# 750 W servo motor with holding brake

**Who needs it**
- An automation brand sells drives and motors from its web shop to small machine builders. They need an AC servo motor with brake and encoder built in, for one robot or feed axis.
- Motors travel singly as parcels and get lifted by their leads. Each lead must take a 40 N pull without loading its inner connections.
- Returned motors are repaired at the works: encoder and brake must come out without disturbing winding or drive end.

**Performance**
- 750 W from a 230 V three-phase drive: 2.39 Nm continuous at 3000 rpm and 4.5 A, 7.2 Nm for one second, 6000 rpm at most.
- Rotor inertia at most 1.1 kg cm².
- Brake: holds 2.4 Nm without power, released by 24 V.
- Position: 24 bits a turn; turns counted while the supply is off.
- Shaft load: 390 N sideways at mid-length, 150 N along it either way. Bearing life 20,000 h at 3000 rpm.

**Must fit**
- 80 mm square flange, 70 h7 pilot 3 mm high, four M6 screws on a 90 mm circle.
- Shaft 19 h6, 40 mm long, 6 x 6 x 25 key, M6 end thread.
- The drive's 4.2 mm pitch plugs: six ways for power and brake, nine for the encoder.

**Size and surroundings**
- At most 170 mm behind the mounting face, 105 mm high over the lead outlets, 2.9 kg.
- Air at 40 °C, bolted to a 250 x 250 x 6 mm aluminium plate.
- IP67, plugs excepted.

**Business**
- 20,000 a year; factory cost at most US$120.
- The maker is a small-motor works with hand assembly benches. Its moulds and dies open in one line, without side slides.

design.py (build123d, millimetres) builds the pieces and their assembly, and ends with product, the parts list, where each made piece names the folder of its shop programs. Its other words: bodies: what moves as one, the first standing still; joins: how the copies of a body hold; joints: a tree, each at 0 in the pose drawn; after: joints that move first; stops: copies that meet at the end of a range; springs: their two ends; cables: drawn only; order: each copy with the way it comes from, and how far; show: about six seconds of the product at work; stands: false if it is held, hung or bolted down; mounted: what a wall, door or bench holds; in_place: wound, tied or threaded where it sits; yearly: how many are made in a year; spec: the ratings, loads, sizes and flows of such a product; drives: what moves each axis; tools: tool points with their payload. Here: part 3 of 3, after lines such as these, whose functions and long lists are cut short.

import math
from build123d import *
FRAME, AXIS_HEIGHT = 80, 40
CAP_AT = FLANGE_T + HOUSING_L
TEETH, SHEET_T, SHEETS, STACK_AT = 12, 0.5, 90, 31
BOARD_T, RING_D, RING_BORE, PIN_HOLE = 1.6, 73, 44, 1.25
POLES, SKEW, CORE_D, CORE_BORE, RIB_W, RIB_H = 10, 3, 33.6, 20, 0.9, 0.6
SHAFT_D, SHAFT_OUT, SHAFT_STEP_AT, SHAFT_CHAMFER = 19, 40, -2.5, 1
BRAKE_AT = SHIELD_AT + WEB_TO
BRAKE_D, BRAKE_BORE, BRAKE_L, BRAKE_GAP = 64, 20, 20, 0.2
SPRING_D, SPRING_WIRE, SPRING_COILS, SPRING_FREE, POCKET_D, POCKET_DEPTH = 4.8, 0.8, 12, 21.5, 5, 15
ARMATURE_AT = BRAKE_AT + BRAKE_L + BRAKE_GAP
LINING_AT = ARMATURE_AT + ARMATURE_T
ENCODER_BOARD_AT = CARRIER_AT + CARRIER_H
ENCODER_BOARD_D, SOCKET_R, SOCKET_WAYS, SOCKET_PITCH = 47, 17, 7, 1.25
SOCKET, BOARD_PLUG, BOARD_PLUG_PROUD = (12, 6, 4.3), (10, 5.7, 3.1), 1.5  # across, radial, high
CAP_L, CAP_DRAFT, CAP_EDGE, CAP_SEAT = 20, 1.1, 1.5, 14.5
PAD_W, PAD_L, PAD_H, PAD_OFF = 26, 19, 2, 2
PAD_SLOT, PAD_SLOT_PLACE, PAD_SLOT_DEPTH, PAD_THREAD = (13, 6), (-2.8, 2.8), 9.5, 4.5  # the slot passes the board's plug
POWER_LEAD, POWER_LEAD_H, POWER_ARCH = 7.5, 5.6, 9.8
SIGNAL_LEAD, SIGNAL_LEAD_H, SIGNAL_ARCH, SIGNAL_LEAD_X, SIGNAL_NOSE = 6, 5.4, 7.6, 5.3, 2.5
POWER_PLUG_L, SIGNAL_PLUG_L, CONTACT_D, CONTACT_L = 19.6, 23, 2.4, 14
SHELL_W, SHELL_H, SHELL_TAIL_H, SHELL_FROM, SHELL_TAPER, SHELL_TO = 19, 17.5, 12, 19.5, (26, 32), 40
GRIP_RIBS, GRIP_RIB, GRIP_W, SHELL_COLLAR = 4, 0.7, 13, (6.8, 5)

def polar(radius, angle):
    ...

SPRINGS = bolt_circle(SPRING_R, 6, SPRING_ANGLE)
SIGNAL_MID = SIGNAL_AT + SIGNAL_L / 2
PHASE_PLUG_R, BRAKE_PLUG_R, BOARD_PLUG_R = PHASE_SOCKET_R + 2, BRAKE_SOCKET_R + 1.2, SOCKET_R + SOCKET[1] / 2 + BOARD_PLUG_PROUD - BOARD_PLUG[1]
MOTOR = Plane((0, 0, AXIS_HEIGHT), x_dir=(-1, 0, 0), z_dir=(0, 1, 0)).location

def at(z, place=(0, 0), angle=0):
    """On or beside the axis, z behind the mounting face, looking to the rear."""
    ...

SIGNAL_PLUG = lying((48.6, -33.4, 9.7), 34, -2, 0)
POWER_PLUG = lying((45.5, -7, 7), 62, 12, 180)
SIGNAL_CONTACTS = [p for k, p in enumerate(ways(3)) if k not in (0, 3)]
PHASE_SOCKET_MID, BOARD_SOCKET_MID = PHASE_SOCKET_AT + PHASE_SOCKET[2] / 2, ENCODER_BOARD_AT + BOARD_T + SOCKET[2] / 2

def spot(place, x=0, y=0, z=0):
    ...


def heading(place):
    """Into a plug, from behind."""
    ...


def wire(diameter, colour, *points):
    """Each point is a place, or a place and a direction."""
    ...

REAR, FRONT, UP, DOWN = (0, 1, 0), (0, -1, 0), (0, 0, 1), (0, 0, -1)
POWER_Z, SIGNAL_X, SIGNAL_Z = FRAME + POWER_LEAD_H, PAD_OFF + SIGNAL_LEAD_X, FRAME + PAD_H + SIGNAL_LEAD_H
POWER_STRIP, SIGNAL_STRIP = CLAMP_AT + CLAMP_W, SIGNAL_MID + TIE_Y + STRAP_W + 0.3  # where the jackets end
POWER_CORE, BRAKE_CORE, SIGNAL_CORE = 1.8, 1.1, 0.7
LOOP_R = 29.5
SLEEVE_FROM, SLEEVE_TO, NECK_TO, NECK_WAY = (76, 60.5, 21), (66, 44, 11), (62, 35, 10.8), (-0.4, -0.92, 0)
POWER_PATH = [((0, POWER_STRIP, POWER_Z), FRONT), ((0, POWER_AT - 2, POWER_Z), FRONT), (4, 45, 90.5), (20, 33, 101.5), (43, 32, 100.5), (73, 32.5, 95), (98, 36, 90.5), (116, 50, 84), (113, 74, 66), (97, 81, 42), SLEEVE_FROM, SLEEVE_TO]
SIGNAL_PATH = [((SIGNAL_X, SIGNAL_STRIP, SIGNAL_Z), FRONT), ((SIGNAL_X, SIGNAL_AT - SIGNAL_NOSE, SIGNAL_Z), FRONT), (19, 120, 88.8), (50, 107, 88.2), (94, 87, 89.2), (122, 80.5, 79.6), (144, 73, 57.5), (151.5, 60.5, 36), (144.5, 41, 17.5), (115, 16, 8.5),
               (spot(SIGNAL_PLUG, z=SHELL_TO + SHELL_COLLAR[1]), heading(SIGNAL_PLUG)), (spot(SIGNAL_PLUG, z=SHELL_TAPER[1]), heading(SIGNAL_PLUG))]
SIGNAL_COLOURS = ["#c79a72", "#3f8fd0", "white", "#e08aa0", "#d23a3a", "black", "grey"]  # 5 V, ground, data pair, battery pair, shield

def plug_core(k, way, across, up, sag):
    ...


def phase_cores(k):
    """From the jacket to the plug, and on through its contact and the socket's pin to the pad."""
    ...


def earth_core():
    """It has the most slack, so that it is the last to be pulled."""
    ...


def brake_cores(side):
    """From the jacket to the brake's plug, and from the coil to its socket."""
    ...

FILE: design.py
def signal_cores(k):
    """In the cap each core lies in a loop, whose slack lets the board be plugged and unplugged with the cap held beside the motor."""
    (dx, dz), way = polar(0.8 * bool(k), 60 * k), SIGNAL_CONTACTS[k]
    pin, pad = [spot(at(z, ((3 - k) * SOCKET_PITCH, radius))) for z, radius in ((BOARD_SOCKET_MID, BOARD_PLUG_R + BOARD_PLUG[1]), (ENCODER_BOARD_AT + BOARD_T, SOCKET_R - 1.85))]
    slot_x, slot_y = PAD_OFF + 1.6 + dz, SIGNAL_MID + PAD_SLOT_PLACE[1] + 0.4 + dx
    loop = [spot(at(y, polar(LOOP_R + dx, angle))) for angle, y in ((110, 146 + dz), (130, 146 + dz), (150, 145.5 + dz), (160 + 2 * dz, 141.5), (150, 137.5 - dz), (130, 137.5 - dz), (110, 137.5 - dz))]
    return [wire(SIGNAL_CORE, SIGNAL_COLOURS[k], ((SIGNAL_X - 1.4 + dx, SIGNAL_STRIP, SIGNAL_Z + dz), (-0.5, 0.8, -0.3)), (PAD_OFF + 2.4 + dx / 2, SIGNAL_MID + 2.6 + dx, SIGNAL_Z - 1.6 + dz), ((slot_x, slot_y, FRAME + PAD_H), DOWN),
                 ((slot_x, slot_y, 74), DOWN), *loop, (pin[0] / 2 + 1, 141 - dz, pin[2] + 6), (pin, DOWN)),
            wire(0.3, "silver", (pin, DOWN), (pad, FRONT)),
            wire(SIGNAL_CORE, SIGNAL_COLOURS[k], (spot(SIGNAL_PLUG, dx, dz, SHELL_TAPER[1]), heading(SIGNAL_PLUG)), (spot(SIGNAL_PLUG, *way, SIGNAL_PLUG_L - 1), heading(SIGNAL_PLUG)), (spot(SIGNAL_PLUG, *way, CONTACT_L + 1), heading(SIGNAL_PLUG)))]


def copies(name, count):
    return [f"{name}-{k + 1}" for k in range(count)]


def put(names, way=None, travel=20):
    names = [names] if isinstance(names, str) else names
    return {"put": names, "from": list(way), "travel": travel} if way else {"put": names}


def both_rings(bearing):
    return [f"{bearing} bearing inner ring-1", f"{bearing} bearing outer ring-1"]


def made(name, material, finish, **more):
    return {name: {"folder": name.lower().replace(" ", "_"), "material": material, "finish": finish, **more}}


def bought(name, what, **more):
    return {name: {"bought": what, **more}}


STATOR_SHEETS, ROTOR_SHEETS, MAGNETS = copies("Stator sheet", SHEETS), copies("Rotor sheet", SHEETS), copies("Rotor magnet", 2 * POLES)
LINERS, INSULATORS, COILS, COIL_PINS = copies("Slot liner", TEETH), copies("Tooth insulator", 2 * TEETH), copies("Stator coil", TEETH), copies("Coil pin", 2 * TEETH)
CONTACTS, OUTLET_SCREW_COPIES = copies("Plug contact", 6 + len(SIGNAL_CONTACTS)), copies("Outlet screw", 6)
PLUG_UP = spot(Rot(SIGNAL_PLUG.orientation), y=1)
BLACK_PAINT, BLACK_PLASTIC = "#2b2b2d paint", "#242528 plastic"

product = {
    "name": "AC servo motor, 750 W, with brake",
    "yearly": 20000,
    "pieces": {
        **made("Housing", "aluminium 6063-T6", BLACK_PAINT),
        **made("Flange", "aluminium A380", "aluminium"),
        **made("Cap", "aluminium A380", BLACK_PAINT),
        **made("Rear shield", "aluminium A380", "aluminium"),
        **made("Encoder plate", "aluminium A380", "aluminium"),
        **made("Label", "PET", "#e4e6ee plastic"),
        **made("Shaft", "steel C45", "steel"),
        **made("Bearing retainer", "steel DC01", "zinc steel"),
        **made("Stator sheet", "electrical steel M400-50A", "steel"),  # insulated strip with bonding varnish
        **made("Rotor sheet", "electrical steel M400-50A", "steel"),
        **made("Slot liner", "PET", "white plastic"),
        **made("Tooth insulator", "PBT-GF30 V0", "#e8e2cf plastic"),
        **made("Coil pin", "brass C260", "tin"),
        **made("Connection board", "FR4", "green plastic"),
        **made("Rotor end disc", "aluminium 5052-H32", "aluminium"),
        **made("Brake body", "sintered steel", "blackened steel"),  # carbon-free soft magnetic iron
        **made("Brake spring", "spring steel", "steel"),
        **made("Armature", "mild steel S235", "blackened steel"),
        **made("Friction disc", "bakelite", "#6b4a2f plastic"),  # phenolic friction compound
        **made("Brake spacer", "mild steel S235", "steel"),
        **made("Brake plate", "mild steel S235", "blackened steel"),
        **made("Brake hub", "sintered steel", "steel"),
        **made("Encoder carrier", "PBT-GF30", BLACK_PLASTIC),
        **made("Encoder hub", "aluminium 6061-T6", "aluminium"),
        **made("Encoder board", "FR4", "green plastic"),  # its small parts are not drawn, and are rated to 125 C too
        **made("Power outlet", "PBT-GF30 V0", BLACK_PLASTIC),
        **made("Brake cover", "PBT-GF30 V0", BLACK_PLASTIC),
        **made("Encoder outlet", "PBT-GF30 V0", BLACK_PLASTIC),
        **made("Power bush", "rubber NBR", "black rubber"),
        **made("Encoder bush", "rubber NBR", "black rubber"),
        **made("Link bush", "rubber NBR", "black rubber"),
        **made("Lead clamp", "steel DC01", "zinc steel"),
        **made("Power gasket", "rubber NBR", "black rubber"),
        **made("Encoder gasket", "rubber NBR", "black rubber"),
        **bought("Stator coil", "enamelled copper wire 0.56 class F, 84 turns needle-wound on the tooth", material="copper", finish="copper", grams=23),
        **bought("Front potting", "filled epoxy potting resin, class F, over the front end turns and in half of each slot", material="epoxy", finish="#3a3a3c plastic", grams=31),
        **bought("Rear potting", "filled epoxy potting resin, class F, over the rear end turns and the board and in half of each slot", material="epoxy", finish="#3a3a3c plastic", grams=44),
        **bought("Rotor magnet", "NdFeB arc magnet N48SH 9.3 x 3 x 22, nickel plated", material="steel", finish="nickel", grams=3.7),
        **bought("Magnet wrap", "glass banding tape 0.3 with its bonding resin", material="fabric", finish="#d9cf9a plastic", grams=11),
        **bought("Brake coil", "enamelled copper wire 0.265 self-bonding, 1220 turns, 24 V 11 W cold", material="copper", finish="copper", grams=80),
        **bought("Coil potting", "epoxy potting resin", material="epoxy", finish="#30507a plastic", grams=3),
        **bought("Front bearing inner ring", "BEARING 6204"),
        **bought("Front bearing outer ring", "BEARING 6204"),
        **bought("Rear bearing inner ring", "BEARING 6202"),
        **bought("Rear bearing outer ring", "BEARING 6202"),
        **bought("Wave washer", "bearing preload wave spring washer 28 x 34.5 x 0.4, 2.5 free, 60 N as fitted", material="spring steel", finish="blackened steel", grams=1, flexible=True),
        **bought("Shaft seal", "radial shaft seal, form A, 20 x 30 x 4.5", material="rubber NBR", finish="black rubber", grams=3),
        **bought("Flange O-ring", "ORING 71x1.5"),
        **bought("Plate O-ring", "ORING 74x1"),
        **bought("Rear O-ring", "ORING 73x1.5"),
        **bought("Bearing O-ring", "ORING 35x1.5"),
        **bought("Key", "parallel key DIN 6885 C 6 x 6 x 25", material="steel C45", finish="steel", grams=7),
        **bought("Hub key", "parallel key DIN 6885 A 4 x 4 x 8", material="steel C45", finish="steel", grams=1),
        **bought("Stator key", "parallel key DIN 6885 A 4 x 4 x 8", material="steel C45", finish="steel", grams=1),
        **bought("Front circlip", "circlip DIN 471 20 x 1.2", material="spring steel", finish="blackened steel", grams=1.3, flexible=True),
        **bought("Hub circlip", "circlip DIN 471 12 x 1", material="spring steel", finish="blackened steel", grams=0.5, flexible=True),
        **bought("Dowel", "ISO2338 3x6"),
        **bought("Flange screw", "ISO4762 M4x16", finish="blackened steel"),
        **bought("Cap screw", "ISO4762 M4x25", finish="blackened steel"),
        **bought("Retainer screw", "ISO7045 M3x20", finish="zinc steel"),
        **bought("Sealing washer", "soft aluminium sealing washer 3.2 x 6 x 0.5", material="aluminium 1050-H14", finish="aluminium", grams=0.03),
        **bought("Earth screw", "ISO7045 M3x8", finish="zinc steel"),
        **bought("Brake plate screw", "ISO7380 M3x16"),
        **bought("Brake fixing screw", "ISO4762 M3x25"),
        **bought("Encoder plate screw", "ISO7045 M2x8"),
        **bought("Encoder board screw", "ISO7045 M2.5x16"),
        **bought("Hub screw", "ISO7380 M3x8"),
        **bought("Hub washer", "ISO7089 M3"),
        **bought("Outlet screw", "ISO7045 M2x12", finish="nickel"),
        **bought("Clamp screw", "ISO7045 M2x4", finish="zinc steel"),
        **bought("Back shell screw", "TAPPING 2.2x9.5", finish="blackened steel"),
        **bought("Earth lug", "serrated ring terminal M3, 1 mm2", material="copper", finish="tin", grams=0.5),
        **bought("Phase socket", "3-way keyed right-angle board header with staggered tails, 2.5 pitch, 250 V 8 A, for 130 C", material="PA6-GF30 V0", finish="#e8e2cf plastic", grams=0.6),
        **bought("Phase plug", "3-way keyed plug housing with crimp contacts, 2.5 pitch, 250 V 8 A, for 130 C", material="PA6-GF30 V0", finish="white plastic", grams=0.6),
        **bought("Brake socket", "2-way keyed header, 2.5 pitch, 250 V 8 A, for 130 C", material="PA6-GF30 V0", finish="#e8e2cf plastic", grams=0.3),
        **bought("Brake plug", "2-way keyed plug housing with crimp contacts, 2.5 pitch, 250 V 8 A, for 130 C", material="PA6-GF30 V0", finish="white plastic", grams=0.3),
        **bought("Encoder lead tie", "cable tie 70 x 2.5, heat stabilised", material="PA6", finish="black plastic", grams=0.1),
        **bought("Code disc", "reflective chrome-on-glass code disc 32 x 14 x 1, 512 lines with an absolute track", material="glass", finish="clear", grams=1.6),
        **bought("Encoder magnet", "diametral ring magnet 11 x 6.5 x 2.5", material="steel", finish="nickel", grams=1.2),
        **bought("Reading head", "reflective encoder head with its own point source, 5 x 5 x 0.9, for 125 C", material="epoxy", finish=BLACK_PLASTIC, grams=0.05),
        **bought("Turn counter", "battery-fed magnetic turn counter, 4 x 4 x 0.9, for 125 C", material="epoxy", finish=BLACK_PLASTIC, grams=0.03),
        **bought("Encoder processor", "microcontroller, 7 x 7 x 0.9, for 125 C", material="epoxy", finish=BLACK_PLASTIC, grams=0.1),
        **bought("Encoder socket", "7-way keyed board header for reflow, 1.25 pitch, 1 A, for 130 C", material="PPS-GF40", finish="#e8e2cf plastic", grams=0.3),
        **bought("Board plug", "7-way keyed plug housing with crimp contacts, 1.25 pitch, 1 A, for 130 C", material="PA6-GF30 V0", finish="white plastic", grams=0.2),
        **bought("Power plug", "6-way latching plug housing, 4.2 pitch, 600 V 9 A", material="PA6", finish=BLACK_PLASTIC, grams=2),
        **bought("Encoder plug", "9-way latching plug housing with back shell, 4.2 pitch", material="PA6", finish=BLACK_PLASTIC, grams=3),
        **bought("Upper back shell", "9-way latching plug housing with back shell, 4.2 pitch", material="PA6", finish=BLACK_PLASTIC, grams=2),
        **bought("Lower back shell", "9-way latching plug housing with back shell, 4.2 pitch", material="PA6", finish=BLACK_PLASTIC, grams=2),
        **bought("Plug contact", "crimp socket terminal for 4.2 pitch plugs, 9 A continuous", material="brass", finish="brass", grams=0.2),
    },
    "bodies": {
        "frame": ["Housing-1"],
        "rotor": ["Shaft-1", "Key-1", "Front circlip-1", "Front bearing inner ring-1", "Rear bearing inner ring-1", *ROTOR_SHEETS, *copies("Rotor end disc", 2), *MAGNETS, "Magnet wrap-1", "Brake hub-1", "Hub key-1", "Hub circlip-1",
                  "Encoder hub-1", "Code disc-1", "Encoder magnet-1", "Hub washer-1", "Hub screw-1"],
        "armature": ["Armature-1"],
        "lining": ["Friction disc-1"],
    },
    "joins": [
        # The sheets are insulated by their phosphate and bonded by their varnish; the potting bonds all that it covers
        *[[a, b, "glue"] for stack in (STATOR_SHEETS, ROTOR_SHEETS) for a, b in zip(stack, stack[1:])],
        *[[piece, "Front potting-1", "glue"] for piece in (*INSULATORS[TEETH:], STATOR_SHEETS[0])],
        *[[piece, "Rear potting-1", "glue"] for piece in (*COILS, *INSULATORS[:TEETH], STATOR_SHEETS[-1], "Connection board-1", "Phase socket-1")],
        *[[liner, coil, "glue"] for liner, coil in zip(LINERS, COILS)],
        *[[COILS[k % TEETH], cap, "tie"] for k, cap in enumerate(INSULATORS)],
        *[join for k, pin in enumerate(COIL_PINS) for join in ([pin, INSULATORS[k // 2], "glue"], [pin, COILS[k // 2], "solder"], [pin, "Connection board-1", "solder"])],
        *[[piece, "Housing-1", "press"] for piece in (*STATOR_SHEETS, "Rear shield-1")],  # the housing is shrunk on warm
        *[[piece, "Shaft-1", "press"] for piece in (*ROTOR_SHEETS, *copies("Rotor end disc", 2), "Front bearing inner ring-1", "Rear bearing inner ring-1")],
        ["Key-1", "Shaft-1", "press"], ["Hub key-1", "Shaft-1", "press"],  # tight on their two flanks only
        *[["Magnet wrap-1", piece, "glue"] for piece in (*MAGNETS, *copies("Rotor end disc", 2))],  # the magnets are bonded to the core too, between its ribs
        ["Front circlip-1", "Shaft-1", "snap"], ["Hub circlip-1", "Shaft-1", "snap"],
        ["Dowel-1", "Housing-1", "press"], ["Dowel-2", "Rear shield-1", "press"], ["Stator key-1", "Housing-1", "press"], ["Label-1", "Housing-1", "glue"], ["Shaft seal-1", "Flange-1", "press"],
        ["Brake coil-1", "Coil potting-1", "glue"], ["Coil potting-1", "Brake body-1", "glue"], ["Brake socket-1", "Brake body-1", "glue"],
        ["Code disc-1", "Encoder hub-1", "glue"], ["Encoder magnet-1", "Encoder hub-1", "glue"], ["Encoder socket-1", "Encoder board-1", "solder"], ["Phase socket-1", "Connection board-1", "solder"],
        *[[chip, "Encoder board-1", "solder"] for chip in (*copies("Reading head", 2), "Turn counter-1", "Encoder processor-1")],
        ["Phase plug-1", "Phase socket-1", "press"], ["Brake plug-1", "Brake socket-1", "press"], ["Board plug-1", "Encoder socket-1", "press"],  # friction locks
        *[[contact, "Power plug-1" if k < 6 else "Encoder plug-1", "press"] for k, contact in enumerate(CONTACTS)],  # each latches by its lances
        # Thread locker: it holds the screw that turns with the shaft, and shuts the four threads that run through the housing's wall
        ["Hub screw-1", "Shaft-1", "glue"], *[[screw, "Housing-1", "glue"] for screw in OUTLET_SCREW_COPIES[:4]],
    ],
    "joints": [
        {"name": "shaft", "type": "hinge", "on": "frame", "moves": "rotor", "at": [0, 0, AXIS_HEIGHT], "axis": list(FRONT), "after": {"brake": BRAKE_GAP}},
        {"name": "brake", "type": "slide", "on": "frame", "moves": "armature", "at": [0, ARMATURE_AT, AXIS_HEIGHT], "axis": list(FRONT), "range": [0, BRAKE_GAP]},
        {"name": "lining float", "type": "slide", "on": "rotor", "moves": "lining", "at": [0, LINING_AT, AXIS_HEIGHT], "axis": list(FRONT), "range": [0, BRAKE_GAP], "after": {"brake": BRAKE_GAP}},
    ],
    "stops": [{"joint": "brake", "at": BRAKE_GAP, "between": ["Armature-1", "Brake body-1"]}, {"joint": "brake", "at": 0, "between": ["Armature-1", "Friction disc-1"]}],
    "springs": [{"copy": f"Brake spring-{k + 1}", "from": ["frame", list(spot(at(BRAKE_AT + BRAKE_L - POCKET_DEPTH, p)))], "to": ["armature", list(spot(at(ARMATURE_AT, p)))]} for k, p in enumerate(SPRINGS)],
    # With the magnets at 80 C: 2.4 Nm at 4.5 A and 7.3 Nm at 17 A. Cold, the back EMF is 212 V at 6000 rpm, and there are 1.46 ohms between phases.
    # Hot and at 21.6 V, the brake's coil pulls 420 N across the new gap, against 205 N of springs, and still lifts them at a gap of 0.36.
    "drives": [{"joint": "shaft", "by": ["Stator coil-1", "Rotor magnet-1"], "rated": 2.39, "peak": 7.2, "speed": 6000 * 6, "brake": True}],
    "tools": [{"on": "Shaft-1", "at": [0, -SHAFT_OUT / 2, AXIS_HEIGHT], "payload_kg": 40}],

    # Motor rail: 230 V three-phase from the drive, which fuses it and limits it to 4.5 A rated and 17 A for one second; power plug, cores U, V, W of 0.8 mm2, phase plug and socket, connection board, coils.
    # Earth goes to its own screw under the brake cover, which clamps it on the housing and runs into the rear shield.
    # Brake rail: 24 V DC, 0.48 A, from the drive's brake relay; power plug, brown and blue cores, brake plug and socket, brake coil. A stop or a loss of power opens the relay, and the springs close the brake.
    # Encoder rail: 5 V, 0.15 A, with one RS-485 pair to the drive; encoder plug, seven cores, board plug and socket, encoder board. Battery rail: 3.6 V, 15 uA, by the same lead to the turn counter alone.
    "cables": [
        wire(POWER_LEAD, "#2a2a2c", *POWER_PATH),
        wire(POWER_LEAD + 1, "#303134", SLEEVE_FROM, SLEEVE_TO),  # this and the next are the shrink sleeve over the jacket's end
        wire(POWER_LEAD - 1.5, "#303134", SLEEVE_TO, (NECK_TO, NECK_WAY)),
        *[plug_core(k, *place) for k, place in enumerate(((5, 1.8, 0, 1.8), (4, 0, 0, 1.4), (2, 1, -1.6, 1.8), (1, -0.9, -1.6, 2.6), (3, -1.6, 0.2, 0.8), (0, -0.5, 1.6, -0.3)))],
        *[core for k in range(3) for core in phase_cores(k)],
        earth_core(),
        *brake_cores(-1), *brake_cores(1),
        wire(SIGNAL_LEAD, "#2a2a2c", *SIGNAL_PATH),
        wire(SHELL_COLLAR[0], "#303134", *[(spot(SIGNAL_PLUG, z=SHELL_TO + z), heading(SIGNAL_PLUG)) for z in (SHELL_COLLAR[1], 0)]),  # the sleeve where the lead enters its back shell
        *[core for k in range(SOCKET_WAYS) for core in signal_cores(k)],
    ],
    "order": [
        {"group": "stator", "steps": [
            put(STATOR_SHEETS[0]), *[put(sheet, REAR, 5) for sheet in STATOR_SHEETS[1:]],
            put(LINERS, REAR, 50), put(INSULATORS[:TEETH], REAR), put(INSULATORS[TEETH:], FRONT), put(COIL_PINS, REAR),
            {"put": COILS, "in_place": "wound"}, put("Connection board-1", REAR), put("Phase socket-1", REAR), {"put": ["Front potting-1", "Rear potting-1"], "in_place": "poured"}]},
        # All O-rings are fitted with silicone grease, so that the rear bearing floats and the cap comes off by hand
        {"group": "shield", "steps": [put("Rear shield-1"), put("Dowel-2", REAR, 35), put("Bearing O-ring-1", FRONT)]},
        {"group": "rotor", "steps": [
            put("Shaft-1"), put("Rotor end disc-1", REAR, 110), *[put(sheet, REAR, 110) for sheet in ROTOR_SHEETS], put("Rotor end disc-2", REAR, 70),
            *[put(magnet, spot(Rot(MOTOR.orientation), *polar(1, SKEW * (k // POLES) + 360 * k / POLES)), 10) for k, magnet in enumerate(MAGNETS)],
            {"put": ["Magnet wrap-1"], "in_place": "wound"},
            put("Bearing retainer-1", FRONT, 70), put(both_rings("Front"), FRONT, 65), put("Front circlip-1", FRONT, 50), put(both_rings("Rear"), REAR, 60), put("Hub key-1", UP, 10),
            put("Flange-1", FRONT, 65), put(copies("Sealing washer", 3), FRONT, 10), put(copies("Retainer screw", 3), FRONT, 30), put("Flange O-ring-1", REAR, 125)]},
        # The brake is closed over a square mandrel, and its springs then keep the disc centred and square to the socket
        {"group": "brake", "steps": [
            put("Brake body-1"), put("Brake coil-1", REAR), put("Brake socket-1", UP, 10), {"put": ["Coil potting-1"], "in_place": "poured"}, put(copies("Brake spring", 6), REAR), put(copies("Brake spacer", 3), REAR),
            put("Armature-1", REAR), put("Friction disc-1", REAR), put("Brake plate-1", REAR), put(copies("Brake plate screw", 3), REAR)]},
        {"group": "plate", "steps": [put("Encoder plate-1"), put("Plate O-ring-1", FRONT, 10)]},
        # The disc's track is centred on the hub's bore under a microscope before its glue cures
        {"group": "disc", "steps": [put("Encoder hub-1"), put("Code disc-1", REAR)]},
        {"group": "board", "steps": [put("Encoder board-1"), put([*copies("Reading head", 2), "Turn counter-1"], FRONT), put(["Encoder processor-1", "Encoder socket-1"], REAR)]},
        # Both leads come as finished harnesses, with their bushes and plugs on. The board's plug goes through gasket and cap before the outlet is screwed down
        {"group": "encoder outlet", "steps": [put("Encoder outlet-1"), put("Encoder bush-1", DOWN), put("Encoder lead tie-1", DOWN)]},
        {"group": "cap", "steps": [put("Cap-1"), put("Rear O-ring-1", FRONT, 10), put("Encoder gasket-1", UP), put("@encoder outlet", UP), put(OUTLET_SCREW_COPIES[4:], UP)]},
        {"group": "power plug", "steps": [put("Power plug-1"), put(CONTACTS[:6], [-v for v in heading(POWER_PLUG)], 25)]},
        {"group": "encoder plug", "steps": [
            put("Encoder plug-1"), put(CONTACTS[6:], [-v for v in heading(SIGNAL_PLUG)], 25), put("Lower back shell-1", [-v for v in PLUG_UP]), put("Upper back shell-1", PLUG_UP), put(copies("Back shell screw", 2), PLUG_UP)]},
        # Key and dowel each go in before the piece that runs onto them; the housing is at 170 C for stator and shield
        put("Housing-1"), put("Stator key-1", UP, 10), put("@stator", REAR, 115), put("Dowel-1", UP, 10), put("@shield", REAR, 60), put("Wave washer-1", FRONT, 95),
        put("@rotor", FRONT, 130), put(copies("Flange screw", 4), FRONT, 25),
        # With the shaft's key on top the hub's square meets the disc's; the brake is fed with 24 V while the chamfer slides in
        put("@brake", REAR, 45), put(copies("Brake fixing screw", 3), REAR, 45), put("Brake hub-1", REAR, 25), put("Hub circlip-1", REAR, 15),
        put("@plate", REAR), put(copies("Encoder plate screw", 3), REAR), put("Encoder carrier-1", REAR), put("@disc", REAR), put("Hub washer-1", REAR), put("Hub screw-1", REAR), put("Encoder magnet-1", REAR),
        # Before the cap goes on, the heads are calibrated against a reference encoder, and the offset to the poles is stored
        put("@board", REAR), put(copies("Encoder board screw", 3), REAR, 25), put("Board plug-1", UP, 10), put("@cap", REAR, 25), put(copies("Cap screw", 4), REAR, 30),
        # The power lead is plugged, earthed and clamped from above, in plain view
        put("Power gasket-1", UP), put(["Phase plug-1", "Brake plug-1", "Earth lug-1"], UP), put("Earth screw-1", UP), put(["Power bush-1", "Link bush-1"], UP), put("Lead clamp-1", UP), put(copies("Clamp screw", 2), UP),
        put("Power outlet-1", UP), put("Brake cover-1", UP), put(OUTLET_SCREW_COPIES[:4], UP),
        put("Shaft seal-1", FRONT, 45), put("Key-1", UP, 10), put("Label-1", (1, 0, 0), 10), put("@power plug", UP, 30), put("@encoder plug", UP, 30),
    ],
    "show": [{"move": {"brake": BRAKE_GAP}, "seconds": 0.4}, {"move": {"shaft": 90}, "seconds": 0.7}, {"move": {"shaft": -180}, "seconds": 1.1}, {"move": {"shaft": 1080}, "seconds": 3.4}, {"move": {"brake": 0}, "seconds": 0.4}],
    "stands": False,
    "mounted": ["Flange-1"],
    "spec": {
        "grams": 2900, "size": [None, SHAFT_OUT + CAP_AT + CAP_L, None], "volts": 230, "watts": 750, "ip": 67,
        "mates": [["Flange-1", "PCD 90"], ["Shaft-1", "M6"]],
        "loads": [{"on": "Shaft-1", "newtons": 390, "way": list(DOWN), "at": [0, -SHAFT_OUT / 2, AXIS_HEIGHT]}, {"on": "Shaft-1", "newtons": 150, "way": list(REAR), "at": [0, -SHAFT_OUT, AXIS_HEIGHT]}, {"joint": "shaft", "newton_metres": 7.2}],
    },
}
